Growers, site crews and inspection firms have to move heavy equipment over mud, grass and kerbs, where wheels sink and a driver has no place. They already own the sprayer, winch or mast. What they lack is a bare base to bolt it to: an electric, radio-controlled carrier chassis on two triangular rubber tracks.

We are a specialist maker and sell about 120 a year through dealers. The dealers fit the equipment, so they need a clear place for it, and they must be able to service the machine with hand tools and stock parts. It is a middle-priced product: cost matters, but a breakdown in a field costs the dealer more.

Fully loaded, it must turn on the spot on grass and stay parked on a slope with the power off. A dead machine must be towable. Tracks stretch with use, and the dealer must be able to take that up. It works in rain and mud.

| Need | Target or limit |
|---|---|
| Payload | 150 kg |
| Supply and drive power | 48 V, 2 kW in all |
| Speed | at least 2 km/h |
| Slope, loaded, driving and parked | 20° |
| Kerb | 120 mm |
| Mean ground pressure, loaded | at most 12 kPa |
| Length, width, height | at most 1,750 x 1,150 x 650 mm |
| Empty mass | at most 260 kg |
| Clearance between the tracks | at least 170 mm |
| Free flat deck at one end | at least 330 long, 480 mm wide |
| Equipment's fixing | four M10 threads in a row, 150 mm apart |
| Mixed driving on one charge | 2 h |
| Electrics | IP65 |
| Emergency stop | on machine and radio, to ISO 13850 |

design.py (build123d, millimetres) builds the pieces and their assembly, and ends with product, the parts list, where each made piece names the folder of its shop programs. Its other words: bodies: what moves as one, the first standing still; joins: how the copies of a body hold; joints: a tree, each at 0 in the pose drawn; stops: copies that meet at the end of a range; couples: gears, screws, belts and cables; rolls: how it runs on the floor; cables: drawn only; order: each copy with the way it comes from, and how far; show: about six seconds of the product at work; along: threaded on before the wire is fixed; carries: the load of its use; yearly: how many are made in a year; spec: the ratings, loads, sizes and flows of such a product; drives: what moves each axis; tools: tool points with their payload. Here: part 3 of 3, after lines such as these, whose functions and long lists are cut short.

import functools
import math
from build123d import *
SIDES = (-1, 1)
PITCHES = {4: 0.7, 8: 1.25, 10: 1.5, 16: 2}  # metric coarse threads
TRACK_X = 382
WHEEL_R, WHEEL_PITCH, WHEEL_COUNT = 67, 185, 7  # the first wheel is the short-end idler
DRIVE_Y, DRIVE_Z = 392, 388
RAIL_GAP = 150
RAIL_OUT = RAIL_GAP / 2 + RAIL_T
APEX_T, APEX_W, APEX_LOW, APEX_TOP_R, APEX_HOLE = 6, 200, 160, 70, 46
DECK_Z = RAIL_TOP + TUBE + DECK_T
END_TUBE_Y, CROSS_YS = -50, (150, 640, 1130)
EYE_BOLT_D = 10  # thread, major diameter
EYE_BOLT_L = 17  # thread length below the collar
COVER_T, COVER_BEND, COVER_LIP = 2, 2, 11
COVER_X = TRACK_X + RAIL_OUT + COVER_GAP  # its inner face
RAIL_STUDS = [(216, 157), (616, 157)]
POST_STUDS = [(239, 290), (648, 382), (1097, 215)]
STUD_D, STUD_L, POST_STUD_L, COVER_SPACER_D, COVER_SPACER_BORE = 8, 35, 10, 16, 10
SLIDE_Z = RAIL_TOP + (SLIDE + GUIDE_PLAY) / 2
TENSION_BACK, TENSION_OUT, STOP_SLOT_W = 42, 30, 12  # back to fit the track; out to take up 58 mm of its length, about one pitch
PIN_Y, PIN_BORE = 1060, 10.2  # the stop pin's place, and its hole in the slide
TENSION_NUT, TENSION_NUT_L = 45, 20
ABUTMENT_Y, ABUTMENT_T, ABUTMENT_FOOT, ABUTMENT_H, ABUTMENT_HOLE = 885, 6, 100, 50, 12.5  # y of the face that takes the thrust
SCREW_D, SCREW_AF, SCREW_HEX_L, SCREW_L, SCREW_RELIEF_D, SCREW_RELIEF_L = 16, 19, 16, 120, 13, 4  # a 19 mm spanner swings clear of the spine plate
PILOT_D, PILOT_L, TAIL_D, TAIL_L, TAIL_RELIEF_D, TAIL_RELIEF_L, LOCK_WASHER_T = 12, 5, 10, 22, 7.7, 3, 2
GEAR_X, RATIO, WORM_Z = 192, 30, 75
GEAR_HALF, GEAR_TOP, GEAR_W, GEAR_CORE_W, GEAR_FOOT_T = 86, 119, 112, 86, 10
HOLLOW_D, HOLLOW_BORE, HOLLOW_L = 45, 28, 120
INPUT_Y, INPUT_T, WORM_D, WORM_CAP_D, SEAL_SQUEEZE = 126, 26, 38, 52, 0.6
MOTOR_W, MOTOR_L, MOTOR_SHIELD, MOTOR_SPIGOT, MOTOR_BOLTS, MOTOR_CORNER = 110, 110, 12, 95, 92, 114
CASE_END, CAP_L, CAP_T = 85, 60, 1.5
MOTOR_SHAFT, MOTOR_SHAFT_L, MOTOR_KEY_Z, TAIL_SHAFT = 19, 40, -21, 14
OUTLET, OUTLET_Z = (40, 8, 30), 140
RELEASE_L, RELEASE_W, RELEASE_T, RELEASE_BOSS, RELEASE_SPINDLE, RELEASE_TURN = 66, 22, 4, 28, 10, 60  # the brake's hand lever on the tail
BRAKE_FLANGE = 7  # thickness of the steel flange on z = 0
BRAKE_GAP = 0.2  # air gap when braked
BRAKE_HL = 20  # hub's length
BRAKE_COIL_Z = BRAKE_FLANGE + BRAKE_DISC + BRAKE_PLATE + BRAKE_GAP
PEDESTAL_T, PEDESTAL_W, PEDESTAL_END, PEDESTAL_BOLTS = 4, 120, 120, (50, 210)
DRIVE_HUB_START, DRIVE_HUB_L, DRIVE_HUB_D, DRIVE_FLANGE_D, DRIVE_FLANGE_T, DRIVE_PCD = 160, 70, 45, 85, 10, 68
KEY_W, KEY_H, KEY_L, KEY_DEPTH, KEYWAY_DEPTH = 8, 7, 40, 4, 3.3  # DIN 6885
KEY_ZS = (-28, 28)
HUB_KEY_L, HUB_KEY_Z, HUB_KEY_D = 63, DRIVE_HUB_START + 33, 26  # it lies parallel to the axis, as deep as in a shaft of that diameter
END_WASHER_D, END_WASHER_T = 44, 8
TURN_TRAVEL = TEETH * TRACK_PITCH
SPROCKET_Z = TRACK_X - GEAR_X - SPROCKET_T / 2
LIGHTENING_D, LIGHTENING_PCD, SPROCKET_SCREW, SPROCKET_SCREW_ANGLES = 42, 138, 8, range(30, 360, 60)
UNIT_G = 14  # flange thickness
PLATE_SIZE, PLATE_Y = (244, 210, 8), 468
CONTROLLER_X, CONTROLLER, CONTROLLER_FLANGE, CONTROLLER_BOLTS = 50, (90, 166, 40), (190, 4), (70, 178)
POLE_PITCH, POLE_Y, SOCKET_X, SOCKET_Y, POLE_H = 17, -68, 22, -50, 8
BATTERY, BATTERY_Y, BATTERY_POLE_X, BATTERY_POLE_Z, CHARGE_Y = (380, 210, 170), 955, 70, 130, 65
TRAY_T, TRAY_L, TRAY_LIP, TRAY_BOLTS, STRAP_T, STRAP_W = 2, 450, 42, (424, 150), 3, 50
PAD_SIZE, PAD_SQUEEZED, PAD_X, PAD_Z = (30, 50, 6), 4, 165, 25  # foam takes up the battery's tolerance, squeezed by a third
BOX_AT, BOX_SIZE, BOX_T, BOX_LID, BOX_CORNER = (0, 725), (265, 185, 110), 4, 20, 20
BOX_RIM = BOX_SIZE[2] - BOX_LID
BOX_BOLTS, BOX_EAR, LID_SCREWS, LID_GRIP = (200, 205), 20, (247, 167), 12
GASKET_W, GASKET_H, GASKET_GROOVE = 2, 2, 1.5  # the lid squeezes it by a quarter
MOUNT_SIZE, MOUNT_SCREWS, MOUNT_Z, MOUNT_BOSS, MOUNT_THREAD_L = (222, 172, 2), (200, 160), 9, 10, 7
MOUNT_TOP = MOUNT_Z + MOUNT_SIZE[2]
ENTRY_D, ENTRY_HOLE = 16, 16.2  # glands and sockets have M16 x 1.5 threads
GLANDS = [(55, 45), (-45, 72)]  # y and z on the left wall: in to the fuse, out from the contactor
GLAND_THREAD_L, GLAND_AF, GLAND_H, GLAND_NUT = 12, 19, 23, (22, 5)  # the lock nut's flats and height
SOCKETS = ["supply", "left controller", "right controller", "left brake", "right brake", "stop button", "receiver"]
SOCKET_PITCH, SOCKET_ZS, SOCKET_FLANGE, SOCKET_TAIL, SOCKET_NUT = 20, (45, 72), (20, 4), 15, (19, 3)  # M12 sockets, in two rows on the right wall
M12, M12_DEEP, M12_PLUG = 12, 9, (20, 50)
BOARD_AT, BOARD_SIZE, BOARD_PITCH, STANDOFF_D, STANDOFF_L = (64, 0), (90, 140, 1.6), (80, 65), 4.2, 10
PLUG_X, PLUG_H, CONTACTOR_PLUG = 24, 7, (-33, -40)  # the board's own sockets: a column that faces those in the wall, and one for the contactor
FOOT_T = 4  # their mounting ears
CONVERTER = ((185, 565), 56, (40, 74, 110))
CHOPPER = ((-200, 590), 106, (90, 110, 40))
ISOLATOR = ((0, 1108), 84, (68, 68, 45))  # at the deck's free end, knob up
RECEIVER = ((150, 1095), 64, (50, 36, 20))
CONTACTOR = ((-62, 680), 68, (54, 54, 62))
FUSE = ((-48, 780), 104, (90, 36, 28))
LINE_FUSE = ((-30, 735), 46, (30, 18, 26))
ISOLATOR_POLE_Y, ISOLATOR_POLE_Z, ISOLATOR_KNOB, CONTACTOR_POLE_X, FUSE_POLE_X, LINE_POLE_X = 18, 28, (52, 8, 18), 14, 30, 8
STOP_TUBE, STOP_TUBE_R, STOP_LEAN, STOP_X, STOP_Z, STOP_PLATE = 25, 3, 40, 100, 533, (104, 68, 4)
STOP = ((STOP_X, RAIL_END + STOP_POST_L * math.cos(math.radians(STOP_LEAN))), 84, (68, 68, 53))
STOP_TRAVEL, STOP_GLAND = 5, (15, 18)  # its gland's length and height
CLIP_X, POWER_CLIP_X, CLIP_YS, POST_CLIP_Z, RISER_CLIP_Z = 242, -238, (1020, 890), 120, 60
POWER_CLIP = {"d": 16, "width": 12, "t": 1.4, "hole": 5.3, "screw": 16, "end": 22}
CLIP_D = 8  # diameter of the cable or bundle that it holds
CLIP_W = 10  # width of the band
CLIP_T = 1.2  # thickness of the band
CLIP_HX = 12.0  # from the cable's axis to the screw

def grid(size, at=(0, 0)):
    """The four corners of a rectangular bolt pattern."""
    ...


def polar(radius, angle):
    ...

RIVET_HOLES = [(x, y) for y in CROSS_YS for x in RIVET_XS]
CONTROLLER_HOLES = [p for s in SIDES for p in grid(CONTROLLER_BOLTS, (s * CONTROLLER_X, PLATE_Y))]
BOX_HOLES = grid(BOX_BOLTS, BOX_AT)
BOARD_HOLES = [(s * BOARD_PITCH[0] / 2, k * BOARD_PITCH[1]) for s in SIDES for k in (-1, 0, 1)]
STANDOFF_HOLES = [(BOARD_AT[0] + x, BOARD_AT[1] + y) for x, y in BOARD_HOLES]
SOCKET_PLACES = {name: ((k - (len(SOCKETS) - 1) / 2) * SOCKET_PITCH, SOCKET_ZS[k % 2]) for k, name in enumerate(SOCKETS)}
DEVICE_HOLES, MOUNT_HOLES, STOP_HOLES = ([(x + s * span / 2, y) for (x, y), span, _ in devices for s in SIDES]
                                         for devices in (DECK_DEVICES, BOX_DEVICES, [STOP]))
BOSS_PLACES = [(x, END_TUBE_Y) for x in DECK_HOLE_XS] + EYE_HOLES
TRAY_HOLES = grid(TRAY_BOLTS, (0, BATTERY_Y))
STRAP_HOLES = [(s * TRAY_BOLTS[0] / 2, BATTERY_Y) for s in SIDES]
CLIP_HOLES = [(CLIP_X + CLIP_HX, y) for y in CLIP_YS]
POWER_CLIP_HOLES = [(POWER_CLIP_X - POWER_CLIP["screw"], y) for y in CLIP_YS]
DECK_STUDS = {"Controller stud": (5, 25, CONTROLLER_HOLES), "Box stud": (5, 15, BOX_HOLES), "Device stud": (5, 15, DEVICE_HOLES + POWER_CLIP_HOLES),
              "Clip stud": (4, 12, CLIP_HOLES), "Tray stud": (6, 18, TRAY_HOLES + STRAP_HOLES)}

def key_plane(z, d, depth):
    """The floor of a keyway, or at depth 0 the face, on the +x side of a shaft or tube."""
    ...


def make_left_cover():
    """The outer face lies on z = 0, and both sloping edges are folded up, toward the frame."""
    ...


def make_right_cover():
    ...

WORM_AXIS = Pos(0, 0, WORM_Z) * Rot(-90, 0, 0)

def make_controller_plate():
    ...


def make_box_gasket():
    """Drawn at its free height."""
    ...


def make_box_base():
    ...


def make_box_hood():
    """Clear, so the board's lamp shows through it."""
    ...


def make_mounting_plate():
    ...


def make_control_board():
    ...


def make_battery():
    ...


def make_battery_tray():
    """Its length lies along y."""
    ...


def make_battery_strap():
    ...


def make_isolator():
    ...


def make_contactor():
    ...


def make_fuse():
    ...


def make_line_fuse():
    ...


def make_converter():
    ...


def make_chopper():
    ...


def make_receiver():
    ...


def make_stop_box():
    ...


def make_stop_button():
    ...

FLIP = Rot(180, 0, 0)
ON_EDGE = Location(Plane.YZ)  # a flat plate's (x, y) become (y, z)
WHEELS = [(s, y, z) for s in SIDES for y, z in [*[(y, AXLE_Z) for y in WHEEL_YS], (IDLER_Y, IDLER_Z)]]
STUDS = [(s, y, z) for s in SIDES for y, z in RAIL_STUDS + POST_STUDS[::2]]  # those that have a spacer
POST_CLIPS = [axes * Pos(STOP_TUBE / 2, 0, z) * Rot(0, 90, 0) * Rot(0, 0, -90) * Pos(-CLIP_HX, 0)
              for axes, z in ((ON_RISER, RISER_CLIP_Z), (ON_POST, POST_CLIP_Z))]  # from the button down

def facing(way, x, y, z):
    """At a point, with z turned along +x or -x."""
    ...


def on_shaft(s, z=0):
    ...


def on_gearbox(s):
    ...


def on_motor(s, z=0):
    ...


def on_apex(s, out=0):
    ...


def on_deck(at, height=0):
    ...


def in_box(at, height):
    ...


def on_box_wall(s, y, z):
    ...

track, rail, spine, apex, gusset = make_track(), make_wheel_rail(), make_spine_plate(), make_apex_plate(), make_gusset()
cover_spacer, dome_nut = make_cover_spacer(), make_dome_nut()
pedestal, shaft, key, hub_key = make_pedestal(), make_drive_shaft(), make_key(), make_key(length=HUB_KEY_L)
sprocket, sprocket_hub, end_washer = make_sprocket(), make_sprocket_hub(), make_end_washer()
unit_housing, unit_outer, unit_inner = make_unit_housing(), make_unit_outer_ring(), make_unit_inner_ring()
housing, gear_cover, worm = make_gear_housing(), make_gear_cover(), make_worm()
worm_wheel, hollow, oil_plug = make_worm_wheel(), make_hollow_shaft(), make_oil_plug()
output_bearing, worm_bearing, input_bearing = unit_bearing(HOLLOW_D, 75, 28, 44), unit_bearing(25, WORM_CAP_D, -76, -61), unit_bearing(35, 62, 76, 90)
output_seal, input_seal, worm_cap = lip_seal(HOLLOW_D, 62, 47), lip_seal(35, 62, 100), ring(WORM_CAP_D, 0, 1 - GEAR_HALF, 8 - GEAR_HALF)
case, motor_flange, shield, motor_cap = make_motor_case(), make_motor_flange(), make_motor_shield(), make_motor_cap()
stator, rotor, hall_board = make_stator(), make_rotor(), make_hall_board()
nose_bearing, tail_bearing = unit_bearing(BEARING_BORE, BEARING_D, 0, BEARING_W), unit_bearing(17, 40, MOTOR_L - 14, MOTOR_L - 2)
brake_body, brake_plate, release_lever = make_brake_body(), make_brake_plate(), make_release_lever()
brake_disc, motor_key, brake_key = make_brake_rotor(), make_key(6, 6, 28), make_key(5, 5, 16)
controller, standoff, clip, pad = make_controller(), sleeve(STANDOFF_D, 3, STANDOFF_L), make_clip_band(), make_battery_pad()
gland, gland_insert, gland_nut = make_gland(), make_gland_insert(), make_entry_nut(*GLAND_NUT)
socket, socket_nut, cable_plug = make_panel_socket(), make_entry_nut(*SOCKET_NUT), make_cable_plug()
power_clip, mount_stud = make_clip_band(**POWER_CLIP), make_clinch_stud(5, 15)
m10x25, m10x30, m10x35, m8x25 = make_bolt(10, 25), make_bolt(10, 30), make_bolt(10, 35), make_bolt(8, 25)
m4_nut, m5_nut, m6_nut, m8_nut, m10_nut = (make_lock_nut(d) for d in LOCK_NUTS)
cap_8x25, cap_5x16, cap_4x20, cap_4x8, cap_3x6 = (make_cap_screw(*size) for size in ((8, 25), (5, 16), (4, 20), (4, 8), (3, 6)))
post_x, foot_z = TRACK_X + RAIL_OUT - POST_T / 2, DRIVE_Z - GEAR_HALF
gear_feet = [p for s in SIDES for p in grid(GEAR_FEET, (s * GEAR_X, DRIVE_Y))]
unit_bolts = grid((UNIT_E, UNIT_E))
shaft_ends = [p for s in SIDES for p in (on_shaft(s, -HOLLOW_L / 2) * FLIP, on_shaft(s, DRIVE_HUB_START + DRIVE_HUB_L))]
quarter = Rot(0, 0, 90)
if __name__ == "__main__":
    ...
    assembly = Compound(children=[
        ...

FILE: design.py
        *[Pos(*at, foot_z - PEDESTAL_T) * FLIP * m10x30 for at in gear_feet],  # Gearbox bolt
        *[Pos(*at, foot_z + GEAR_FOOT_T) * quarter * m10_nut for at in gear_feet],  # Gearbox nut
        *[on_gearbox(s) * housing for s in SIDES],  # Gearbox housing
        *[on_gearbox(s) * gear_cover for s in SIDES],  # Gearbox cover
        *[on_gearbox(s) * WORM_AXIS * worm for s in SIDES],  # Worm
        *[on_shaft(s) * worm_wheel for s in SIDES],  # Worm wheel
        *[on_shaft(s) * hollow for s in SIDES],  # Hollow shaft
        *[on_gearbox(s) * facing(e, 0, 0, 0) * output_bearing for s in SIDES for e in SIDES],  # Output bearing
        *[on_gearbox(s) * facing(e, 0, 0, 0) * output_seal for s in SIDES for e in SIDES],  # Output seal
        *[on_gearbox(s) * WORM_AXIS * worm_bearing for s in SIDES],  # Worm bearing
        *[on_gearbox(s) * WORM_AXIS * input_bearing for s in SIDES],  # Input bearing
        *[on_gearbox(s) * WORM_AXIS * input_seal for s in SIDES],  # Input seal
        *[on_gearbox(s) * WORM_AXIS * worm_cap for s in SIDES],  # Worm cap
        *[on_gearbox(s) * facing(e, e * GEAR_CORE_W / 2, -70, 42) * oil_plug for s in SIDES for e in SIDES],  # Oil plug
        *[on_motor(s) * case for s in SIDES],  # Motor case
        *[on_motor(s) * motor_flange for s in SIDES],  # Motor flange
        *[on_motor(s) * shield for s in SIDES],  # Motor shield
        *[on_motor(s) * motor_cap for s in SIDES],  # Motor cap
        *[on_motor(s) * stator for s in SIDES],  # Stator
        *[on_motor(s) * rotor for s in SIDES],  # Rotor
        *[on_motor(s) * nose_bearing for s in SIDES],  # Nose bearing
        *[on_motor(s) * tail_bearing for s in SIDES],  # Tail bearing
        *[on_motor(s) * hall_board for s in SIDES],  # Hall board
        *[on_motor(s) * Location(key_plane(MOTOR_KEY_Z, MOTOR_SHAFT, 3.5)) * motor_key for s in SIDES],  # Motor key
        *[on_motor(s, MOTOR_SHIELD) * Pos(at) * cap_8x25 for s in SIDES for at in grid((MOTOR_BOLTS, MOTOR_BOLTS))],  # Motor screw
        *[on_motor(s, MOTOR_L) * brake_body for s in SIDES],  # Brake body
        *[on_motor(s, MOTOR_L) * brake_plate for s in SIDES],  # Brake plate
        *[on_motor(s, MOTOR_L) * Rot(0, 0, -90) * brake_disc for s in SIDES],  # Brake disc
        *[on_motor(s, MOTOR_L) * Location(key_plane(BRAKE_FLANGE + BRAKE_HL / 2, TAIL_SHAFT, 3)) * brake_key for s in SIDES],  # Brake key
        *[on_motor(s, MOTOR_L + CAP_L) * release_lever for s in SIDES],  # Release lever
        *[on_shaft(s) * shaft for s in SIDES],  # Drive shaft
        *[on_shaft(s) * Location(key_plane(z, HOLLOW_BORE, KEY_DEPTH)) * key for s in SIDES for z in KEY_ZS],  # Shaft key
        *[on_shaft(s) * Location(key_plane(HUB_KEY_Z, HUB_KEY_D, KEY_DEPTH)) * hub_key for s in SIDES],  # Hub key
        *[place * end_washer for place in shaft_ends],  # End washer
        *[place * Pos(0, 0, END_WASHER_T) * m10x30 for place in shaft_ends],  # Shaft bolt
        *[on_apex(s) * unit_housing for s in SIDES],  # Flange bearing housing
        *[on_apex(s) * unit_outer for s in SIDES],  # Flange bearing outer ring
        *[on_apex(s) * unit_inner for s in SIDES],  # Flange bearing inner ring
        *[on_apex(s, UNIT_G) * Pos(at) * m10x35 for s in SIDES for at in unit_bolts],  # Flange bolt
        *[on_apex(s, -APEX_T) * Pos(at) * FLIP * m10_nut for s in SIDES for at in unit_bolts],  # Flange nut
        *[on_shaft(s, DRIVE_HUB_START) * sprocket_hub for s in SIDES],  # Sprocket hub
        *[on_shaft(s, SPROCKET_Z) * sprocket for s in SIDES],  # Sprocket
        *[on_shaft(s, SPROCKET_Z) * Pos(polar(DRIVE_PCD / 2, a)) * FLIP * cap_8x25 for s in SIDES for a in SPROCKET_SCREW_ANGLES],  # Sprocket screw
        *[Pos(s * TRACK_X, 0, 0) * track for s in SIDES],  # Track

        *[facing(s, s * (TRACK_X + RAIL_OUT), y, z) * cover_spacer for s, y, z in STUDS],  # Cover spacer
        Pos(-COVER_X - COVER_T, 0, 0) * ON_EDGE * make_left_cover(),  # Left cover-1
        Pos(COVER_X + COVER_T, 0, 0) * ON_EDGE * make_right_cover(),  # Right cover-1
        *[facing(s, s * (COVER_X + COVER_T), y, z) * dome_nut for s in SIDES for y, z in RAIL_STUDS + POST_STUDS],  # Cover nut

        on_deck((0, PLATE_Y)) * make_controller_plate(),  # Controller plate-1
        *[on_deck((s * CONTROLLER_X, PLATE_Y), PLATE_SIZE[2]) * controller for s in SIDES],  # Controller
        *[on_deck(at, PLATE_SIZE[2] + CONTROLLER_FLANGE[1]) * m5_nut for at in CONTROLLER_HOLES],  # Controller nut
        on_deck(BOX_AT) * make_box_base(),  # Box base-1
        on_deck(BOX_AT, BOX_RIM - GASKET_GROOVE) * make_box_gasket(),  # Box gasket-1
        on_deck(BOX_AT, BOX_RIM) * make_box_hood(),  # Box hood-1
        *[in_box(at, BOX_RIM + LID_GRIP) * cap_4x20 for at in grid(LID_SCREWS)],  # Hood screw
        *[on_deck(at, FOOT_T) * m5_nut for at in BOX_HOLES],  # Box nut
        on_deck(BOX_AT, MOUNT_Z) * make_mounting_plate(),  # Mounting plate-1
        *[in_box(at, MOUNT_TOP) * cap_4x8 for at in grid(MOUNT_SCREWS)],  # Mounting screw
        *[on_deck(at, MOUNT_Z) * mount_stud for at in MOUNT_HOLES],  # Mounting stud
        *[on_deck(at, MOUNT_TOP + FOOT_T) * m5_nut for at in MOUNT_HOLES],  # Mounting nut
        *[in_box(at, MOUNT_Z) * standoff for at in STANDOFF_HOLES],  # Standoff
        in_box(BOARD_AT, MOUNT_Z + STANDOFF_L) * make_control_board(),  # Control board-1
        *[in_box(at, MOUNT_Z + STANDOFF_L + BOARD_SIZE[2]) * cap_3x6 for at in STANDOFF_HOLES],  # Board screw
        *[on_box_wall(-1, *at) * gland for at in GLANDS],  # Gland
        *[on_box_wall(-1, *at) * gland_insert for at in GLANDS],  # Gland insert
        *[on_box_wall(-1, *at) * Pos(0, 0, -BOX_T) * FLIP * gland_nut for at in GLANDS],  # Gland nut
        *[on_box_wall(1, *at) * socket for at in SOCKET_PLACES.values()],  # Panel socket
        *[on_box_wall(1, *at) * Pos(0, 0, -BOX_T) * FLIP * socket_nut for at in SOCKET_PLACES.values()],  # Socket nut
        *[on_box_wall(1, *at) * Pos(0, 0, SOCKET_FLANGE[1]) * cable_plug for at in SOCKET_PLACES.values()],  # Cable plug
        on_deck(CONTACTOR[0], MOUNT_TOP) * make_contactor(),  # Contactor-1
        on_deck(FUSE[0], MOUNT_TOP) * make_fuse(),  # Fuse-1
        on_deck(LINE_FUSE[0], MOUNT_TOP) * make_line_fuse(),  # Line fuse-1
        on_deck(ISOLATOR[0]) * make_isolator(),  # Isolator-1
        on_deck(CONVERTER[0]) * make_converter(),  # Converter-1
        on_deck(CHOPPER[0]) * make_chopper(),  # Brake chopper-1
        on_deck(RECEIVER[0]) * make_receiver(),  # Receiver-1
        *[on_deck(at, FOOT_T) * m5_nut for at in DEVICE_HOLES],  # Device nut
        Pos(*STOP[0], STOP_Z) * make_stop_box(),  # Stop box-1
        Pos(*STOP[0], STOP_Z) * make_stop_button(),  # Stop button-1
        *[Pos(*at, STOP_Z + FOOT_T) * cap_5x16 for at in STOP_HOLES],  # Stop screw
        *[Pos(*at, STOP_Z - STOP_PLATE[2]) * FLIP * m5_nut for at in STOP_HOLES],  # Stop nut
        *[place * clip for place in (*[on_deck((CLIP_X, y)) for y in CLIP_YS], *POST_CLIPS)],  # Cable clip
        *[on_deck(at, 2 * CLIP_T + 0.2) * m4_nut for at in CLIP_HOLES],  # Clip nut
        *[place * Pos(CLIP_HX, 0, 2 * CLIP_T + 0.2) * cap_4x8 for place in POST_CLIPS],  # Clip screw
        *[on_deck((POWER_CLIP_X, y)) * Rot(0, 0, 180) * power_clip for y in CLIP_YS],  # Power clip
        *[on_deck(at, 2 * POWER_CLIP["t"] + 0.2) * m5_nut for at in POWER_CLIP_HOLES],  # Power clip nut
        on_deck((0, BATTERY_Y)) * quarter * make_battery_tray(),  # Battery tray-1
        on_deck((0, BATTERY_Y), TRAY_T) * make_battery(),  # Battery-1
        on_deck((0, BATTERY_Y), TRAY_T) * make_battery_strap(),  # Battery strap-1
        *[on_deck((s * PAD_X, BATTERY_Y + e * (BATTERY[1] / 2 + PAD_SQUEEZED)), PAD_Z) * Rot(-90 * e, 0, 0) * quarter * pad for s in SIDES
          for e in SIDES],  # Tray pad
        *[place * pad for s in SIDES for place in (on_deck((s * PAD_X, BATTERY_Y), TRAY_T + BATTERY[2] + PAD_SQUEEZED),
                                                   facing(s, s * (BATTERY[0] / 2 + PAD_SQUEEZED), BATTERY_Y, DECK_Z + PAD_Z))],  # Strap pad
        *[on_deck(at, TRAY_T) * m6_nut for at in TRAY_HOLES],  # Tray nut
        *[on_deck(at, TRAY_T + STRAP_T) * m6_nut for at in STRAP_HOLES],  # Strap nut
    ])


# ---------------------------------------------------------------- the product

def of(name, group, each=1):
    """The copies of a piece that belong to one side or wheel."""
    return [f"{name}-{group * each + k + 1}" for k in range(each)]


def one(name, group):
    return of(name, group)[0]


def made(names, material, finish):
    return {name: {"folder": name.lower().replace(" ", "_"), "material": material, "finish": finish} for name in names}


def unit(label, parts):
    return {name: {"bought": label, "material": material, "finish": finish, "grams": grams} for name, (material, finish, grams) in parts.items()}


def thread(d, start, end, male=False, pitch=None):
    return {"male": male, "d": d, "pitch": pitch or PITCHES[d], "from": list(start), "to": list(end)}


def put(copies, way, travel):
    return {"put": [copies] if isinstance(copies, str) else copies, "from": list(way), "travel": travel}


def first(copies):
    return {"put": [copies] if isinstance(copies, str) else copies}


def build(name, steps):
    return {"group": name, "steps": steps}


def parts_of(group, names):
    return [copy for name in names for copy in of(name, group, IN_A_UNIT.get(name, 1))]


IN_A_UNIT = {"Output bearing": 2, "Output seal": 2, "Oil plug": 2}
BLACK, BLUE, ORANGE, STEEL, ZINC = "#17181b paint", "#2462b4 paint", "#e8562a paint", "bright steel", "zinc steel"
DECK_PAINT, S235, BEARING_STEEL = "#5f6f88 paint", "mild steel S235", "bearing steel 100Cr6"
GEARBOX = {"Gearbox housing": ("aluminium A380", BLUE, 3600), "Gearbox cover": ("aluminium A380", BLUE, 600),
           "Worm": ("case-hardening steel 16MnCr5", STEEL, 1150),
           "Worm wheel": ("phosphor bronze", "bronze", 1750), "Hollow shaft": ("steel C45", STEEL, 890), "Output bearing": (BEARING_STEEL, STEEL, 245),
           "Output seal": ("rubber NBR", "black rubber", 20), "Worm bearing": (BEARING_STEEL, STEEL, 130), "Input bearing": (BEARING_STEEL, STEEL, 155),
           "Input seal": ("rubber NBR", "black rubber", 25), "Worm cap": ("rubber NBR", "dark grey rubber", 25), "Oil plug": (S235, ZINC, 10)}
MOTOR = {"Motor case": ("aluminium 6063-T6", "#1d1a1c paint", 520), "Motor flange": ("aluminium A380", "#3a3d44 paint", 340),
         "Motor shield": ("aluminium A380", ORANGE, 400), "Motor cap": ("aluminium A380", ORANGE, 150),
         "Stator": ("electrical steel M400-50A", "copper", 2300), "Rotor": ("steel C45", STEEL, 1550), "Nose bearing": (BEARING_STEEL, STEEL, 105),
         "Tail bearing": (BEARING_STEEL, STEEL, 65), "Hall board": ("FR4", "green plastic", 6),
         "Brake body": (S235, ZINC, 1470), "Brake plate": (S235, "grey steel", 348), "Brake disc": ("steel C45", "blackened steel", 144),
         "Brake key": ("steel C45", STEEL, 2.9), "Release lever": (S235, "grey steel", 150)}
BOX = {"Box base": ("PC", "#e6e7e3 plastic", 580), "Box hood": ("PC", "clear", 310), "Box gasket": ("rubber EPDM", "black rubber", 4)}
GLAND = {"Gland": ("PA6", "light grey plastic", 6), "Gland insert": ("rubber NBR", "black rubber", 1.5), "Gland nut": ("PA6", "light grey plastic", 1.3)}
SOCKET = {"Panel socket": ("brass C360", "nickel", 21), "Socket nut": ("brass C360", "nickel", 2.8)}
FLANGE_BEARING = {"Flange bearing housing": ("cast iron", BLACK, 790), "Flange bearing outer ring": (BEARING_STEEL, STEEL, 170),
                  "Flange bearing inner ring": (BEARING_STEEL, STEEL, 140)}

pieces = {
    **made(["Wheel rail", "Spine plate", "Apex plate", "Gusset", "Middle post", "Tall post", "Short post", "Guide", "Abutment", "End tube", "Cross tube",
            "Rear tube", "Short side tube", "Long side tube", "Bearer", "Slide", "Tension nut", "Yoke", "Fork arm", "Pedestal", "Battery tray",
            "Battery strap", "Axle seat", "Deck boss", "Stop post", "Stop riser", "Stop plate"], S235, BLACK),
    **made(["Deck plate"], S235, DECK_PAINT),
    **made(["Wheel hub", "Wheel cup", "Idler cup"], "structural steel S355", "#14161f paint"),
    **made(["Axle", "Tension screw", "Sprocket hub"], "steel C45", ZINC),
    **made(["Axle spacer", "Cover spacer", "End washer"], S235, ZINC),
    **made(["Drive shaft"], "alloy steel 42CrMo4", "blackened steel"),
    **made(["Sprocket"], "wear steel 450 HB", BLACK),
    **made(["Left cover", "Right cover"], "aluminium 5052-H32", "#e2e4e0 paint"),
    **made(["Controller plate"], "acetal (POM)", "white plastic"),
    **made(["Mounting plate"], "aluminium 5052-H32", "aluminium"),
    **made(["Control board"], "FR4", "green plastic"),
    **unit("endless rubber track 180 x 60 x 55 links, with steel cords and cores", {"Track": ("rubber NR", "#404146 rubber", 18000)}),
    **unit("worm gearbox NMRV075, 30:1, hollow output 28, input 19, sealed and filled with oil", GEARBOX),
    **unit("brushless DC motor 48 V 1 kW, 1800 rpm, 5.3 N m, 110 frame, Hall sensors, with spring-applied brake 8 N m 24 V 25 W, hand release and its switch",
           MOTOR),
    **unit("flanged bearing unit UCF206, shaft 30, bolts 83 apart", FLANGE_BEARING),
    **unit("potted four-quadrant brushless motor controller 48 V 1500 W, 50 A peak, 24 V logic, enable, ready and tacho lines, booted poles, IP66",
           {"Controller": ("aluminium 6063-T6", "aluminium", 850)}),
    **unit("lithium battery pack 48 V 40 Ah, 100 A, with BMS protection and thermistor, IP65", {"Battery": ("steel DC01", "#1f5f66 paint", 13500)}),
    **unit("potted brake chopper 56 V with 3.3 ohm resistor, 950 W for a minute, IP65", {"Brake chopper": ("aluminium 6063-T6", "aluminium", 850)}),
    **unit("rotary battery isolator switch 60 V DC 100 A, lockable, booted terminals, IP67", {"Isolator": ("PBT-GF30 V0", "red plastic", 260)}),
    **unit("sealed contactor 60 V DC 100 A, coil 24 V 6 W, with 470 ohm pre-charge resistor", {"Contactor": ("PBT-GF30 V0", "black plastic", 330)}),
    **unit("ANL fuse 80 A 80 V in its holder", {"Fuse": ("PBT-GF30 V0", "black plastic", 130)}),
    **unit("blade fuse 5 A 80 V in its holder", {"Line fuse": ("PBT-GF30 V0", "black plastic", 18)}),
    **unit("potted DC converter 48 V to 24 V 5 A, IP67", {"Converter": ("aluminium A380", "white paint", 480)}),
    **unit("radio receiver 2.4 GHz, 5 V, two pulse outputs and a stop output, fail-safe, IP67", {"Receiver": ("ABS", "black plastic", 45)}),
    **unit("emergency stop station 68 x 68 with ears, 40 mm head, latching, 1 NC 24 V 6 A, IP65",
           {"Stop box": ("ABS", "yellow plastic", 135), "Stop button": ("PA6", "red plastic", 14)}),
    **unit("weld stud M8 x 35, ISO 13918 PT, steel 4.8, copper plated", {"Cover stud": (S235, "copper plated steel", 11.3)}),
    **unit("weld stud M8 x 10, ISO 13918 PT, steel 4.8, copper plated", {"Post stud": (S235, "copper plated steel", 3.5)}),
    **unit("eye bolt DIN580 M10, 230 kg, steel C15E, zinc-plated", {"Eye bolt": (S235, ZINC, 93)}),
    **unit("bore circlip DIN 472 47 x 1.75, groove 49.5 x 1.85", {"Circlip": ("spring steel", "blackened spring steel", 6.5)}),
    **unit("rotary shaft seal 25 x 47 x 7, type AS, nbr", {"Wheel seal": ("rubber NBR", "black rubber", 18)}),
    **unit("blind rivet 4.8 x 10, countersunk, aluminium, grip 4 to 6", {"Rivet": ("aluminium 5052-H32", DECK_PAINT, 1.2)}),
    **unit("ribbed tube end plug for tube 40 x 40 x 2, flat head", {"Tube plug": ("HDPE", "black plastic", 7)}),
    **unit("large washer ISO7093 M10, 30 x 2.5, zinc steel", {"Axle washer": (S235, ZINC, 12.2), "Pin washer": (S235, ZINC, 12.2)}),
    **unit("clevis pin ISO2341 B 10 x 70, 3.2 mm cross hole, zinc-plated", {"Stop pin": ("free-cutting steel 11SMnPb30", ZINC, 50.6)}),
    **unit("opened split pin ISO1234 3.2 x 20, in 10 mm pin, zinc-plated steel", {"Split pin": (S235, ZINC, 1.4)}),
    **unit("parallel key DIN6885 A 8 x 7 x 40, steel C45", {"Shaft key": ("steel C45", STEEL, 16.8)}),
    **unit("parallel key DIN6885 A 8 x 7 x 63, steel C45", {"Hub key": ("steel C45", STEEL, 26.9)}),
    **unit("parallel key DIN6885 A 6 x 6 x 28, steel C45", {"Motor key": ("steel C45", STEEL, 7.5)}),
    **unit("nylon P-clip 8 mm, 10 wide, M4, black", {"Cable clip": ("PA6", "black plastic", 0.75)}),
    **unit("nylon P-clip 16 mm, 12 wide, M5, black", {"Power clip": ("PA6", "black plastic", 1.64)}),
    **unit("polycarbonate enclosure 265 x 185 x 110, IP66, with ears, gasket and clear lid, supplied drilled", BOX),
    **unit("cable gland M16 x 1.5, long thread, cable 4.5 to 10 mm, nylon, IP68", GLAND),
    **unit("M12 panel socket with flying leads, 3 to 8 poles, keyed by circuit, IP67", SOCKET),
    **unit("M12 cable plug, straight, 3 to 8 poles, keyed by circuit, cable 3.5 to 6 mm, IP67", {"Cable plug": ("PA6", "black plastic", 22)}),
    **unit("self-adhesive EPDM foam pad 30 x 50 x 6", {"Tray pad": ("foam", "black foam", 1.3), "Strap pad": ("foam", "black foam", 1.3)}),
    **{name: {"bought": f"STUD M{d}x{length}"} for name, (d, length, _) in DECK_STUDS.items()},
    **{name: {"bought": size, "finish": "blackened steel"} for name, size in {"Axle bolt": "ISO4017 M10x25", "Shaft bolt": "ISO4017 M10x30"}.items()},
    **{name: {"bought": size} for name, size in {
        "Bearing outer ring": "BEARING 6204", "Bearing inner ring": "BEARING 6204", "Lock nut": "ISO7040 M10", "Lock washer": "ISO7089 M10",
        "Pedestal bolt": "ISO4017 M8x25", "Pedestal nut": "ISO7040 M8", "Gearbox bolt": "ISO4017 M10x30", "Gearbox nut": "ISO7040 M10",
        "Flange bolt": "ISO4017 M10x35", "Flange nut": "ISO7040 M10", "Motor screw": "ISO4762 M8x25", "Sprocket screw": "ISO4762 M8x25",
        "Cover nut": "DIN1587 M8", "Controller nut": "ISO7040 M5", "Box nut": "ISO7040 M5", "Device nut": "ISO7040 M5", "Clip nut": "ISO10511 M4",
        "Tray nut": "ISO7040 M6", "Strap nut": "ISO7040 M6", "Standoff": f"STANDOFF M3x{STANDOFF_L}", "Board screw": "ISO4762 M3x6",
        "Hood screw": "ISO4762 M4x20", "Mounting screw": "ISO4762 M4x8", "Mounting stud": "STUD M5x15", "Mounting nut": "ISO7040 M5",
        "Stop screw": "ISO4762 M5x16", "Stop nut": "ISO7040 M5", "Clip screw": "ISO4762 M4x8", "Power clip nut": "ISO7040 M5"}.items()},
}
# Nuts lock by their nylon ring. The bolts of axles and shafts, the screws of motors, sprockets and board, and the covers' dome nuts take thread locker.
pieces["Cable clip"]["flexible"] = pieces["Power clip"]["flexible"] = True
pieces["Split pin"]["set"] = True  # its legs are opened after fitting
pieces["Rivet"]["set"] = True  # its blind end is swollen after fitting
pieces["Cover stud"]["threads"] = [thread(STUD_D, (0, 0, 2), (0, 0, STUD_L), male=True)]
pieces["Post stud"]["threads"] = [thread(STUD_D, (0, 0, 1), (0, 0, POST_STUD_L), male=True)]
pieces["Eye bolt"]["threads"] = [thread(EYE_BOLT_D, (0, 0, 0), (0, 0, -EYE_BOLT_L), male=True)]
pieces["Tension screw"]["threads"] = [thread(SCREW_D, (0, 0, SCREW_HEX_L + SCREW_RELIEF_L), (0, 0, SCREW_L), male=True),
                                      thread(TAIL_D, (0, 0, -PILOT_L - TAIL_RELIEF_L), (0, 0, -TAIL_L), male=True)]
pieces["Tension nut"]["threads"] = [thread(SCREW_D, (0, 0, 0), (0, 0, -TENSION_NUT_L))]
pieces["Gearbox housing"]["threads"] = [thread(8, (x, INPUT_Y, z), (x, INPUT_Y - INPUT_T, z)) for x, z in grid((MOTOR_BOLTS, MOTOR_BOLTS), (0, WORM_Z))]
pieces["Box base"]["threads"] = [thread(4, (*at, z), (*at, z - length)) for screws, z, length in ((LID_SCREWS, BOX_RIM, LID_GRIP),
                                 (MOUNT_SCREWS, MOUNT_Z, MOUNT_THREAD_L)) for at in grid(screws)]  # brass inserts
pieces["Gland"]["threads"] = [thread(ENTRY_D, (0, 0, 0), (0, 0, -GLAND_THREAD_L), male=True, pitch=1.5)]
pieces["Gland nut"]["threads"] = [thread(ENTRY_D, (0, 0, 0), (0, 0, GLAND_NUT[1]), pitch=1.5)]
pieces["Panel socket"]["threads"] = [thread(ENTRY_D, (0, 0, 0), (0, 0, -SOCKET_TAIL), male=True, pitch=1.5),
                                     thread(M12, (0, 0, SOCKET_FLANGE[1]), (0, 0, SOCKET_FLANGE[1] - M12_DEEP), pitch=1)]
pieces["Socket nut"]["threads"] = [thread(ENTRY_D, (0, 0, 0), (0, 0, SOCKET_NUT[1]), pitch=1.5)]
pieces["Cable plug"]["threads"] = [thread(M12, (0, 0, 0), (0, 0, 1 - M12_DEEP), male=True, pitch=1)]

ABOVE, BELOW, AHEAD, BEHIND, LEFT, RIGHT = (0, 0, 1), (0, 0, -1), (0, 1, 0), (0, -1, 0), (-1, 0, 0), (1, 0, 0)
bodies, joins, joints, couples, stops, drives = {"frame": []}, [], [], [], [], []
framing, posting, running_gear, driving, closing = [], [], [], [], []

for i, (s, side) in enumerate(zip(SIDES, ("left", "right"))):
    outward, inward = (s, 0, 0), (-s, 0, 0)

    # Side frame: MIG fillet and butt welds; the studs are welded on by capacitor discharge.
    # Rails and forks are welded on dummy axles 0.4 mm over length, so each wheel slides in freely and its bolts then draw them tight.
    # The cross tubes lie in the rails' saddles, and are welded along the bottom and up both walls.
    rails, seats = of("Wheel rail", i, 2), of("Axle seat", i, 2 * (WHEEL_COUNT + 1))
    inner, outer = rails[::s]
    posts, studs, tall_post = [one(f"{name} post", i) for name in ("Middle", "Short")], of("Cover stud", i, 4), one("Tall post", i)
    gussets = of("Gusset", i, 2)
    on_spine = [one("Guide", i), one("Abutment", i), *gussets]
    joins += [[copy, one("Spine plate", i), "weld"] for copy in (inner, outer, *on_spine, *posts, "Rear tube-1")]
    joins += [[copy, rail, "weld"] for copy in (*of("Cross tube", 0, 2), one("Abutment", i)) for rail in (inner, outer)]
    joins += [["Rear tube-1", copy, "weld"] for copy in (inner, one("Guide", i))]
    joins += [[copy, one("Apex plate", i), "weld"] for copy in (inner, *gussets)] + [[tall_post, "Cross tube-2", "weld"]]
    joins += [[copy, outer, "weld"] for copy in posts] + [[a, b, "weld"] for a, b in zip((*studs, one("Post stud", i)), (outer, outer, *posts, tall_post))]
    for e, way in enumerate((RIGHT, LEFT)):
        joins += [[seat, rails[e], "weld"] for seat in seats[e:-2:2]]
        framing.append(build(f"rail {2 * i + e + 1}", [first(rails[e]), put(seats[e:-2:2], way, 10)]))
    framing.append(build(f"{side} frame", [first(one("Spine plate", i)), put(f"@rail {2 * i + 1}", LEFT, 30), put(f"@rail {2 * i + 2}", RIGHT, 30),
                                           put(one("Apex plate", i), inward, 30), put(on_spine, ABOVE, 60), put(posts, ABOVE, 30), put(studs, outward, 30)]))
    posting += [put(tall_post, outward, 20), put(one("Post stud", i), outward, 20)]

    # Wheels: the cups are welded to the hub from the groove between them; then the hub is bored through.
    for k in range(WHEEL_COUNT + 1):
        n, name = i * (WHEEL_COUNT + 1) + k, f"{side} " + ("short-end idler" if k == 0 else "long-end idler" if k == WHEEL_COUNT else f"road wheel {k}")
        cups = of("Idler cup", i, 2) if k == WHEEL_COUNT else of("Wheel cup", i * WHEEL_COUNT + k, 2)
        circlips, outers, inners, spacers, seals, washers, bolts = (of(piece, n, 2) for piece in (
            "Circlip", "Bearing outer ring", "Bearing inner ring", "Axle spacer", "Wheel seal", "Axle washer", "Axle bolt"))
        bodies[name] = [one("Wheel hub", n), *cups, *circlips, *outers, *seals]
        joins += [[copy, one("Wheel hub", n), "weld"] for copy in cups] + [[copy, one("Wheel hub", n), "press"] for copy in outers + seals]
        joins += [[copy, one("Wheel hub", n), "snap"] for copy in circlips]
        joints.append({"name": name, "type": "hinge", "on": f"{side} tension" if k == WHEEL_COUNT else "frame", "moves": name,
                       "at": [s * TRACK_X, *WHEELS[n][1:]], "axis": [-1, 0, 0]})
        couples.append({"follows": name, "drive": f"{side} drive", "between": [cups[0], one("Sprocket", i)], "belt": one("Track", i)})
        running_gear.append(build(name, [first(one("Wheel hub", n)), put(cups[0], LEFT, 50), put(cups[1], RIGHT, 50),
                                         put(circlips[0], LEFT, 30), put(circlips[1], RIGHT, 30), put([outers[0], inners[0]], LEFT, 25),
                                         put(one("Axle", n), RIGHT, RAIL_GAP), put([outers[1], inners[1]], RIGHT, 50), put(spacers[0], LEFT, 35),
                                         put(spacers[1], RIGHT, 35), put(seals[0], LEFT, 35), put(seals[1], RIGHT, 35)]))
        if k == WHEEL_COUNT:
            arms = of("Fork arm", i, 2)
            bodies[f"{side} tension"] = [*parts_of(i, ["Slide", "Tension nut", "Yoke", "Stop pin", "Pin washer", "Split pin"]), *arms, *seats[-2:],
                                         one("Axle", n), *inners, *spacers, *washers, *bolts]
            joins += [[seat, arm, "weld"] for seat, arm in zip(seats[-2:], arms)]
            running_gear += [build(f"{side} tensioner", [first(one("Slide", i)), put(one("Tension nut", i), BEHIND, 30), put(one("Yoke", i), AHEAD, 20),
                                                         put(arms[0], LEFT, 20), put(arms[1], RIGHT, 20), put(seats[-2], RIGHT, 10), put(seats[-1], LEFT, 10),
                                                         put(one("Tension screw", i), BEHIND, 60)]),
                             put(f"@{side} tensioner", AHEAD, 320), put(one("Stop pin", i), outward, 75), put(one("Pin washer", i), inward, 12),
                             put(one("Split pin", i), ABOVE, 25),
                             put(one("Lock washer", i), BEHIND, 50), put(one("Lock nut", i), BEHIND, 50)]
        running_gear += [put(f"@{name}", AHEAD if k == WHEEL_COUNT else BELOW, 120), put(washers[0], LEFT, 10), put(bolts[0], LEFT, 30),
                         put(washers[1], RIGHT, 10), put(bolts[1], RIGHT, 30)]

    # Tensioner: 2 mm a turn, set with the cover off until the long run sags 10 mm (0.6 kN); the lock nut, at 20 N m, then clamps the screw to the abutment.
    screw, lead = f"{side} tension screw", PITCHES[SCREW_D]
    bodies[screw] = parts_of(i, ["Tension screw", "Lock washer", "Lock nut"])
    joins += [[one("Tension nut", i), one("Slide", i), "weld"], *[[copy, one("Yoke", i), "weld"] for copy in (one("Slide", i), *arms)]]
    joints += [{"name": f"{side} tension", "type": "slide", "on": "frame", "moves": f"{side} tension", "at": [s * TRACK_X, PIN_Y, SLIDE_Z],
                "axis": [0, 1, 0], "range": [-TENSION_BACK, TENSION_OUT]},
               {"name": screw, "type": "hinge", "on": "frame", "moves": screw, "at": [s * TRACK_X, ABUTMENT_Y, SLIDE_Z], "axis": [0, -1, 0],
                "range": [-TENSION_BACK * 360 / lead, TENSION_OUT * 360 / lead], "holds_by": [one("Lock washer", i), one("Abutment", i)]}]
    couples.append({"follows": f"{side} tension", "drive": screw, "ratio": lead / 360, "between": [one("Tension nut", i), one("Tension screw", i)]})
    stops += [{"joint": f"{side} tension", "at": at, "between": [one("Stop pin", i), one("Guide", i)]} for at in (-TENSION_BACK, TENSION_OUT)]

    # Drive: 5.3 N m x 30 x 0.72 = 114 N m at 60 rpm, or 1 kN at 2.6 km/h; the controller allows twice that for a moment.
    drive, motor, keys = f"{side} drive", f"{side} motor", [*of("Shaft key", i, 2), one("Hub key", i)]
    end_washers, shaft_bolts = of("End washer", i, 2), of("Shaft bolt", i, 2)
    bodies[drive] = [*parts_of(i, ["Drive shaft", "Worm wheel", "Hollow shaft", "Flange bearing inner ring", "Sprocket hub", "Sprocket"]),
                     *keys, *end_washers, *shaft_bolts, *of("Sprocket screw", i, 6)]
    bodies[motor] = parts_of(i, ["Rotor", "Worm", "Motor key", "Brake key", "Brake disc"])
    joints += [{"name": drive, "type": "hinge", "on": "frame", "moves": drive, "at": [s * TRACK_X, DRIVE_Y, DRIVE_Z], "axis": [-1, 0, 0]},
               {"name": motor, "type": "hinge", "on": "frame", "moves": motor, "at": [s * GEAR_X, DRIVE_Y + INPUT_Y, DRIVE_Z + WORM_Z], "axis": [0, 1, 0]}]
    bodies[f"{side} brake"] = [one("Brake plate", i)]
    joints.append({"name": f"{side} brake", "type": "slide", "on": "frame", "moves": f"{side} brake", "at": list(on_motor(s, MOTOR_L + BRAKE_COIL_Z).position),
                   "axis": [0, 1, 0], "range": [0, BRAKE_GAP]})
    # With both levers turned, a dead machine can be towed; their switches open the stop loop, so it cannot be driven like that.
    bodies[f"{side} release"] = [one("Release lever", i)]
    joints.append({"name": f"{side} release", "type": "hinge", "on": "frame", "moves": f"{side} release", "at": list(on_motor(s, MOTOR_L + CAP_L).position),
                   "axis": [0, 1, 0], "range": [0, RELEASE_TURN], "holds_by": [one("Release lever", i), one("Motor cap", i)]})
    couples.append({"follows": motor, "drive": drive, "ratio": RATIO, "between": [one("Worm", i), one("Worm wheel", i)], "unit": True})
    drives.append({"joint": drive, "by": [one("Stator", i), one("Rotor", i)], "rated": 114, "peak": 228, "speed": 360, "brake": True})
    key_side = tuple((on_shaft(s) * Pos(1, 0, 0)).position - on_shaft(s).position)
    driving += [
        build(f"{side} shaft", [first(one("Drive shaft", i)), put(keys[:2], key_side, 10)]),
        build(f"{side} brake motor", [first(parts_of(i, MOTOR)), put(one("Motor key", i), RIGHT, 10)]),
        build(drive, [first(parts_of(i, GEARBOX)), *[put(of("Gearbox nut", 2 * i + e, 2), way, 30) for e, way in enumerate((LEFT, RIGHT))],
                      put(one("Pedestal", i), BELOW, 20), put(of("Gearbox bolt", i, 4), BELOW, 35),
                      put(f"@{side} shaft", outward, 125), put(end_washers[0], inward, 10), put(shaft_bolts[0], inward, 35),
                      put(f"@{side} brake motor", AHEAD, 45), put(of("Motor screw", i, 4), AHEAD, 170)]),
        {"put": [f"@{drive}"], "path": [[-135 * s, 0, 0], [0, 0, 300]]}, put(of("Pedestal bolt", i, 4), BELOW, 30),
        {"put": of("Pedestal nut", i, 4), "path": [[0, 0, 16], [-110 * s, 0, 0]]},
        put(parts_of(i, FLANGE_BEARING), outward, 125), put(of("Flange bolt", i, 4), outward, 40), put(of("Flange nut", i, 4), inward, 16),
        put(keys[2], key_side, 10),
        build(f"{side} sprocket", [first(one("Sprocket hub", i)), put(one("Sprocket", i), inward, 45), put(of("Sprocket screw", i, 6), inward, 30)]),
        put(f"@{side} sprocket", outward, 100), put(end_washers[1], outward, 10), put(shaft_bolts[1], outward, 35),
        {"put": [one("Track", i)], "in_place": "wound"}]  # the endless track is levered on from the side, with the tensioner run back
    closing += [put(of("Cover spacer", i, 4), outward, 40), put(f"{side.title()} cover-1", outward, 30), put(of("Cover nut", i, 5), outward, 15)]

# Deck frame: MIG butt and fillet welds, ground flush under the plate.
side_tubes = [(of("Short side tube", 0, 2), "End tube-1", "Cross tube-1"), (of("Long side tube", 0, 2), "Cross tube-1", "Cross tube-2"),
              (of("Long side tube", 1, 2), "Cross tube-2", "Rear tube-1")]
joins += [[tube, end, "weld"] for tubes, *ends in side_tubes for tube in tubes for end in ends]
joins += [[angle, tube, "weld"] for angle in of("Bearer", 0, 2) for tube in of("Long side tube", 0, 2)]
bosses = of("Deck boss", 0, len(BOSS_PLACES))
joins += [[copy, "End tube-1" if y == END_TUBE_Y else "Rear tube-1", "weld"] for copy, (_, y) in zip(bosses, BOSS_PLACES)]
joins += [[a, b, "weld"] for a, b in (("Stop post-1", "Rear tube-1"), ("Stop riser-1", "Stop post-1"), ("Stop riser-1", "Stop plate-1"))]
joins += [[copy, tube, "press"] for k, tube in enumerate(("End tube-1", "Cross tube-1")) for copy in of("Tube plug", k, 2)]
in_mount = of("Standoff", 0, len(STANDOFF_HOLES)) + of("Mounting stud", 0, len(MOUNT_HOLES))
joins += [[copy, "Mounting plate-1", "press"] for copy in in_mount]
joins += [[copy, f"Battery {holder.lower()}-1", "glue"] for holder in ("Tray", "Strap") for copy in of(f"{holder} pad", 0, 4)]
clinched = [copy for name, (_, _, places) in DECK_STUDS.items() for copy in of(name, 0, len(places))]
joins += [[copy, "Deck plate-1", "press"] for copy in clinched]
bodies["stop button"] = ["Stop button-1"]
joints.append({"name": "stop button", "type": "slide", "on": "frame", "moves": "stop button", "at": [*STOP[0], STOP_Z + STOP[2][2]], "axis": [0, 0, -1],
               "range": [0, STOP_TRAVEL]})

order = [
    *framing, first("Cross tube-1"), put(side_tubes[0][0], BEHIND, 30), put("End tube-1", BEHIND, 30), put(side_tubes[1][0], AHEAD, 30),
    put(of("Bearer", 0, 2), ABOVE, 50),
    put("Cross tube-2", AHEAD, 30), put(side_tubes[2][0], AHEAD, 30), put("Rear tube-1", AHEAD, 30), put("@left frame", LEFT, 200),
    put("@right frame", RIGHT, 200), *posting, put(bosses, ABOVE, 45), put("Stop post-1", AHEAD, 30),
    put("Stop riser-1", ABOVE, 20), put("Stop plate-1", ABOVE, 20),
    build("deck plate", [first("Deck plate-1"), put(clinched, BELOW, 30)]), put("@deck plate", ABOVE, 30), put(of("Rivet", 0, len(RIVET_HOLES)), ABOVE, 15),
    put(of("Eye bolt", 0, 2), ABOVE, 25), *[put([f"Tube plug-{2 * k + e + 1}" for k in range(2)], way, 20) for e, way in enumerate((LEFT, RIGHT))],
    *running_gear,
    # The box is built and wired on the bench; on the machine it takes seven plugs and two heavy leads, and its lid goes on last.
    build("mounting plate", [first("Mounting plate-1"), put(in_mount, BELOW, 20), put(["Contactor-1", "Fuse-1", "Line fuse-1"], ABOVE, 30),
                             put(of("Mounting nut", 0, len(MOUNT_HOLES)), ABOVE, 15), put("Control board-1", ABOVE, 20),
                             put(of("Board screw", 0, len(BOARD_HOLES)), ABOVE, 15)]),
    build("box base", [first(["Box base-1", "Box gasket-1"]), *[put([one("Gland", k), one("Gland insert", k)], LEFT, 15) for k in (0, 1)],
                       put(of("Gland nut", 0, 2), RIGHT, 12), put(of("Panel socket", 0, len(SOCKETS)), RIGHT, 20), put(of("Socket nut", 0, len(SOCKETS)), LEFT, 15),
                       put("@mounting plate", ABOVE, BOX_RIM), put(of("Mounting screw", 0, 4), ABOVE, 15)]),
    put("@box base", ABOVE, 30), put(of("Box nut", 0, 4), ABOVE, 15),
    put(["Isolator-1", "Converter-1", "Brake chopper-1", "Receiver-1"], ABOVE, 30), put(of("Power clip", 0, 2), ABOVE, 15),
    put(of("Device nut", 0, len(DEVICE_HOLES)), ABOVE, 15), put(of("Power clip nut", 0, 2), ABOVE, 15),
    put(["Stop box-1", "Stop button-1"], ABOVE, 30), put(of("Stop screw", 0, 2), ABOVE, 20), put(of("Stop nut", 0, 2), BELOW, 15),
    *driving,
    put("Controller plate-1", ABOVE, 30), put(of("Controller", 0, 2), ABOVE, 30), put(of("Controller nut", 0, 8), ABOVE, 15),
    {"put": of("Cable plug", 0, len(SOCKETS)), "path": [[15, 0, 0], [0, 75, 0], [0, 0, 250]]},
    put("Battery tray-1", ABOVE, 30), put(of("Tray nut", 0, 4), ABOVE, 15), put(of("Tray pad", 0, 4), ABOVE, 40), put("Battery-1", ABOVE, 60),
    build("strap", [first("Battery strap-1"), put(of("Strap pad", 0, 4), AHEAD, 60)]), put("@strap", ABOVE, 190), put(of("Strap nut", 0, 2), ABOVE, 15),
    put(of("Cable clip", 0, 2), ABOVE, 15), put(of("Clip nut", 0, 2), ABOVE, 15),
    *[put(copy, tuple(Plane(place).z_dir), 15) for k, place in enumerate(POST_CLIPS) for copy in (f"Cable clip-{k + 3}", f"Clip screw-{k + 1}")],
    put("Box hood-1", ABOVE, 250), put(of("Hood screw", 0, 4), ABOVE, 25), *closing]


# ---------------------------------------------------------------- wiring

COLOURS = {"red": "#d8323c", "black": "#1a1a1c", "grey": "#8d9096", "white": "#eeeeea", "yellow": "#e6c433", "green": "#1fb394", "blue": "#3157c9"}


def lead(d, colour, *way):
    """A cable through (point, direction) pairs."""
    return {"d": d, "finish": f"{COLOURS[colour]} plastic", "through": [["frame", list(at), list(Vector(to).normalized())] for at, to in way]}


def pole(device, x, down=0):
    """A stud of one of the devices in the box; a ring terminal lies a little below its top."""
    return device[0][0] + x, device[0][1], DECK_Z + MOUNT_TOP + device[2][2] + POLE_H - down


def on_controller(s, x, y):
    return s * CONTROLLER_X + x, PLATE_Y + y, DECK_Z + PLATE_SIZE[2] + CONTROLLER[2] + POLE_H


def from_battery(s):
    return (s * BATTERY_POLE_X, BATTERY_Y + BATTERY[1] / 2 + POLE_H, DECK_Z + TRAY_T + BATTERY_POLE_Z), AHEAD


def from_motor(s, k):
    """The k-th of the four leads in a motor's outlet."""
    return (s * (GEAR_X - OUTLET[0] / 2), DRIVE_Y + INPUT_Y + OUTLET_Z + (k - 1.5) * OUTLET[2] / 4, DRIVE_Z + WORM_Z + (MOTOR_W + OUTLET[1]) / 2), (-s, 0, 0)


def from_brake(s):
    return (s * GEAR_X, DRIVE_Y + INPUT_Y + OUTLET_Z, DRIVE_Z + WORM_Z + MOTOR_W / 2 + OUTLET[1]), ABOVE


def from_side(device, s, y, z, out=0):
    """Out of the left or right side of a device's case."""
    return (device[0][0] + s * (device[2][0] / 2 + out), device[0][1] + y, DECK_Z + z), (s, 0, 0)


def back(point):
    return point[0], -Vector(point[1])


def through_clips(x, side, d=CLIP_D, t=CLIP_T):
    return [((x + side * d / 4, y + way * CLIP_W, DECK_Z + t + d / 2), BEHIND) for y in CLIP_YS for way in (1, -1)]


def through_gland(k):
    """Inward."""
    return [((on_box_wall(-1, *GLANDS[k]) * Pos(0, 0, z)).position, RIGHT) for z in (GLAND_H + 2, -GLAND_THREAD_L - 2)]


def to_plug(socket):
    return (on_box_wall(1, *SOCKET_PLACES[socket]) * Pos(0, 0, SOCKET_FLANGE[1] + M12_PLUG[1])).position, LEFT


def from_socket(socket):
    return (on_box_wall(1, *SOCKET_PLACES[socket]) * Pos(0, 0, -SOCKET_TAIL)).position, LEFT


def to_board(x, y):
    return (in_box(BOARD_AT, MOUNT_Z + STANDOFF_L + BOARD_SIZE[2] + PLUG_H) * Pos(x, y)).position, BELOW


bus_plus, bus_minus = ([on_controller(s, e * 2 * POLE_PITCH, POLE_Y) for s in SIDES] for e in SIDES)
heavy_plus, heavy_minus = (through_clips(POWER_CLIP_X, s, POWER_CLIP["d"], POWER_CLIP["t"]) for s in (1, -1))
post_clip = [((place * Pos(0, way * CLIP_W, CLIP_T + CLIP_D / 2)).position, Plane(place).y_dir) for place in POST_CLIPS for way in SIDES]

# 48 V, 50 A rated and 100 A for seconds: battery (its BMS cuts a short), isolator, 80 A fuse, contactor, both controllers; 16 mm2 (d 7), return
#   straight to the battery. With the isolator off, nothing in the box is live.
# Pre-charge: the controllers' logic runs on 24 V, so the 470 ohm across the contactor feed only their capacitors (4 mF, 1.9 s) and 2 mA of sensing.
#   The board reads both sides (J1, J8) and closes the contactor once they are within 2 V.
# Downhill the motors return up to 830 W; when the pack is full, the chopper on the controllers' bus burns 56 x 56 / 3.3 = 950 W.
# 24 V, 2.6 A: the converter, fed from behind the fuse through the 5 A line fuse, supplies the control board (J1).
# 5 V, 0.1 A: the board's regulator, for its processor, gates and the receiver (J7).
# Motors: three 6 mm2 phase wires (d 5, 50 A peak) and five Hall wires, each to its own controller.
# Controllers (J2, J3): 24 V, ground, enable, speed and direction go out; ready and tacho come back.
# Brakes: 24 V, 1.04 A each, from two MOSFET outputs of the board (J4, J5); a gate holds them open only while both controllers are ready.
# Contactor coil: 24 V, 0.25 A, from a third (J8). All three coils are clamped at 56 V, and drop out in 0.03 s.
# Stop loop: the button's NC contact (J6) and both release levers' switches (J4, J5) carry the 24 V of contactor and brakes, so each of them cuts the
#   drives and lets the brakes close. The radio's own stop button, or the loss of its link, does the same through the gates (J7).
# The leads that pass the battery swing wide of its tray's cut corners.
# Leads to the box have two to seven cores in one sheath; ring terminals and the board's own plugs are left undrawn
cables = [
    lead(7, "red", from_battery(1), ((88, 1118, 318), (0.1, 0.3, -1)), back(from_side(ISOLATOR, 1, ISOLATOR_POLE_Y, ISOLATOR_POLE_Z, POLE_H))),
    lead(7, "red", from_side(ISOLATOR, -1, -ISOLATOR_POLE_Y, ISOLATOR_POLE_Z, POLE_H), ((-204, 1098, 249), LEFT), ((-238, 1064, 248), BEHIND),
         *heavy_plus, ((-237, 838, 252), (0, -1, 0.3)), *through_gland(0), (pole(FUSE, -FUSE_POLE_X, 2), RIGHT)),
    lead(7, "red", (pole(FUSE, FUSE_POLE_X, 2), (0, -1, 0.4)), (pole(CONTACTOR, CONTACTOR_POLE_X, 2), BEHIND)),
    lead(7, "red", (pole(CONTACTOR, -CONTACTOR_POLE_X, 4), LEFT), *map(back, through_gland(1)[::-1]), ((-192, 640, 318), BEHIND),
         ((-105, 535, 340), (0.6, -1, 0.1)), ((-84, 440, 338), BEHIND), (bus_plus[0], BELOW)),
    lead(7, "black", from_battery(-1), ((-125, 1108, 325), (-1, 0, -0.8)), ((-210, 1096, 270), (-1, -0.2, -0.5)), ((-246, 1062, 250), (0, -1, -0.2)),
         *heavy_minus, ((-246, 838, 250), (0, -1, 0.2)), ((-238, 720, 280), (0.1, -1, 0.3)), ((-140, 560, 312), (1, -0.7, 0.1)),
         ((-16, 445, 338), BEHIND), (bus_minus[0], BELOW)),
    *[lead(7, colour, (a, ABOVE), (((a[0] + b[0]) / 2, a[1] + 24, a[2] + 40), RIGHT), (b, BELOW)) for colour, (a, b) in (("red", bus_plus), ("black", bus_minus))],
    *[lead(4, colour, from_side(CHOPPER, 1, y, 20), ((-105, 555 + y, 295), (0.5, -1, 0.5)), ((at[0], 432, 322), BEHIND), (at, BELOW))
      for colour, y, at in (("red", -30, bus_plus[0]), ("black", -20, bus_minus[0]))],
    lead(2.5, "red", (pole(FUSE, FUSE_POLE_X), ABOVE), ((-20, 757, 303), BEHIND), (pole(LINE_FUSE, LINE_POLE_X), BELOW)),
    lead(2.5, "red", (pole(LINE_FUSE, -LINE_POLE_X), ABOVE), ((0, 705, 305), (1, -0.7, 0)), back(from_socket("supply"))),
    lead(2.5, "black", from_side(CONVERTER, -1, -10, 80), ((110, 505, 322), (-0.4, -1, 0)), ((84, 425, 318), BEHIND), (bus_minus[1], BELOW)),
    lead(4, "grey", from_side(CONVERTER, 1, 20, 45), ((232, 625, 283), AHEAD), to_plug("supply")),
    lead(3, "white", from_side(CONTACTOR, 1, 16, MOUNT_TOP + 50), ((5, 690, 300), RIGHT), to_board(*CONTACTOR_PLUG)),
    *[lead(4, "grey", from_socket(name), to_board(PLUG_X, y)) for name, (y, _) in SOCKET_PLACES.items()],
    lead(3.8, "black", from_brake(1), ((180, 715, 558), (-0.4, 1, 0)), ((165, 765, 510), (0, 0.3, -1)), ((228, 775, 345), (0.1, -0.3, -1)), to_plug("right brake")),
    lead(3.8, "black", (from_brake(-1)[0], (1, 0, 0.5)), ((-160, 666, 531), (1, 0.5, 0)), ((-110, 745, 470), (0.3, 0.6, -1)), ((-40, 834, 335), RIGHT),
         ((170, 832, 330), RIGHT), ((240, 770, 305), (0, -1, -0.3)), to_plug("left brake")),
    lead(3.8, "yellow", ((STOP_X, STOP[0][1] - STOP[2][1] / 2 - STOP_GLAND[0], STOP_Z + STOP_GLAND[1]), BEHIND), ((105, 1274, 519), BELOW), *post_clip,
         ((120, 1160, 250), (0.8, -1, -0.3)), ((175, 1128, 243), (1, -0.3, 0)), ((232, 1070, 243), (0.3, -1, 0)), *through_clips(CLIP_X, -1),
         ((232, 805, 290), (0, -1, 0.5)), to_plug("stop button")),
    lead(3.8, "grey", from_side(RECEIVER, 1, -12, 16), ((230, 1080, 252), (1, -0.5, -0.1)), *through_clips(CLIP_X, 1), ((238, 820, 270), (-0.2, -1, 0.5)),
         to_plug("receiver")),
]
for s, side in zip(SIDES, ("left", "right")):
    x = s * CONTROLLER_X
    cables.append(lead(5, "white", (on_controller(s, -SOCKET_X, SOCKET_Y), ABOVE), ((x - SOCKET_X, 452, 322), AHEAD), ((60 + 20 * s, 590, 312), (1, 0.8, 0)),
                       ((175, 620 - 4 * s, 305), RIGHT), ((236 + 6 * s, 660, 302), AHEAD), to_plug(f"{side} controller")))
    for k, (colour, loop) in enumerate((("green", 32), ("yellow", 22), ("blue", 18))):
        px, py, pz = on_controller(s, (k - 1) * POLE_PITCH, POLE_Y)
        y, z = py - 14 - 7 * k, pz + 26
        cables.append(lead(5, colour, from_motor(s, k), ((s * 112, 630 + 8 * k, 475), (-0.2 * s, -0.4, -1)), ((px, 500, 400 - 12 * k), (0, -1, -0.3)),
                           ((px + 1.3 * loop, y + 6, z + 2 * loop), (1, -0.4, 0)), ((px + 2.2 * loop, y, z + loop), BELOW), ((px + 1.3 * loop, y, z), LEFT),
                           ((px, py, pz), BELOW)))
    for k, colour in enumerate(("red", "black", "yellow", "white", "blue")):  # Hall wires
        start, way = from_motor(s, 3)
        cables.append(lead(1.8, colour, (Vector(start) + (0, 2 * k - 3, 0), way), ((s * 108, 660 + 2 * k, 470), (-0.2 * s, -0.3, -1)),
                           ((x - 12 + 7 * k, 480, 372 - 11 * k), (0.3, -1, 0)), (on_controller(s, SOCKET_X + 2.5 * (k - 2), SOCKET_Y), BELOW)))

product = {
    "name": "Triangular rubber track chassis",
    "yearly": 120,
    "pieces": pieces,
    "bodies": bodies,
    "joins": joins,
    "joints": joints,
    "couples": couples,
    "stops": stops,
    "drives": drives,
    "tools": [{"on": "Deck plate-1", "at": [0, CROSS_YS[0], DECK_Z], "payload_kg": 150}],
    "carries": [{"on": ["Deck plate-1"], "newtons": 1470}],
    "rolls": {"along": [0, 1, 0], "wheels": []},
    "cables": cables,
    "order": order,
    "show": [{"move": {"left brake": BRAKE_GAP, "right brake": BRAKE_GAP}, "seconds": 0.2},
             {"move": {"left drive": 450, "right drive": 450, "roll": 1.25 * TURN_TRAVEL}, "seconds": 2.8},
             {"move": {"left drive": 0, "right drive": 0, "roll": 0}, "seconds": 2.8},
             {"move": {"left brake": 0, "right brake": 0}, "seconds": 0.2}],
    "spec": {"grams": 200000,
             "volts": 48, "watts": 2000,
             "loads": [*[{"joint": drive["joint"], "newton_metres": drive["peak"]} for drive in drives],
                       {"on": "Yoke-1", "newtons": 4000, "way": [0, -1, 0]},  # the track's pull at peak torque, which its own side frame takes up
                       {"on": "Yoke-2", "newtons": 1400, "way": [0, 0, 1]},  # one idler on a step
                       {"on": "Post stud-1", "newtons": 200, "way": [1, 0, 0]}]},  # a hand against the cover
}
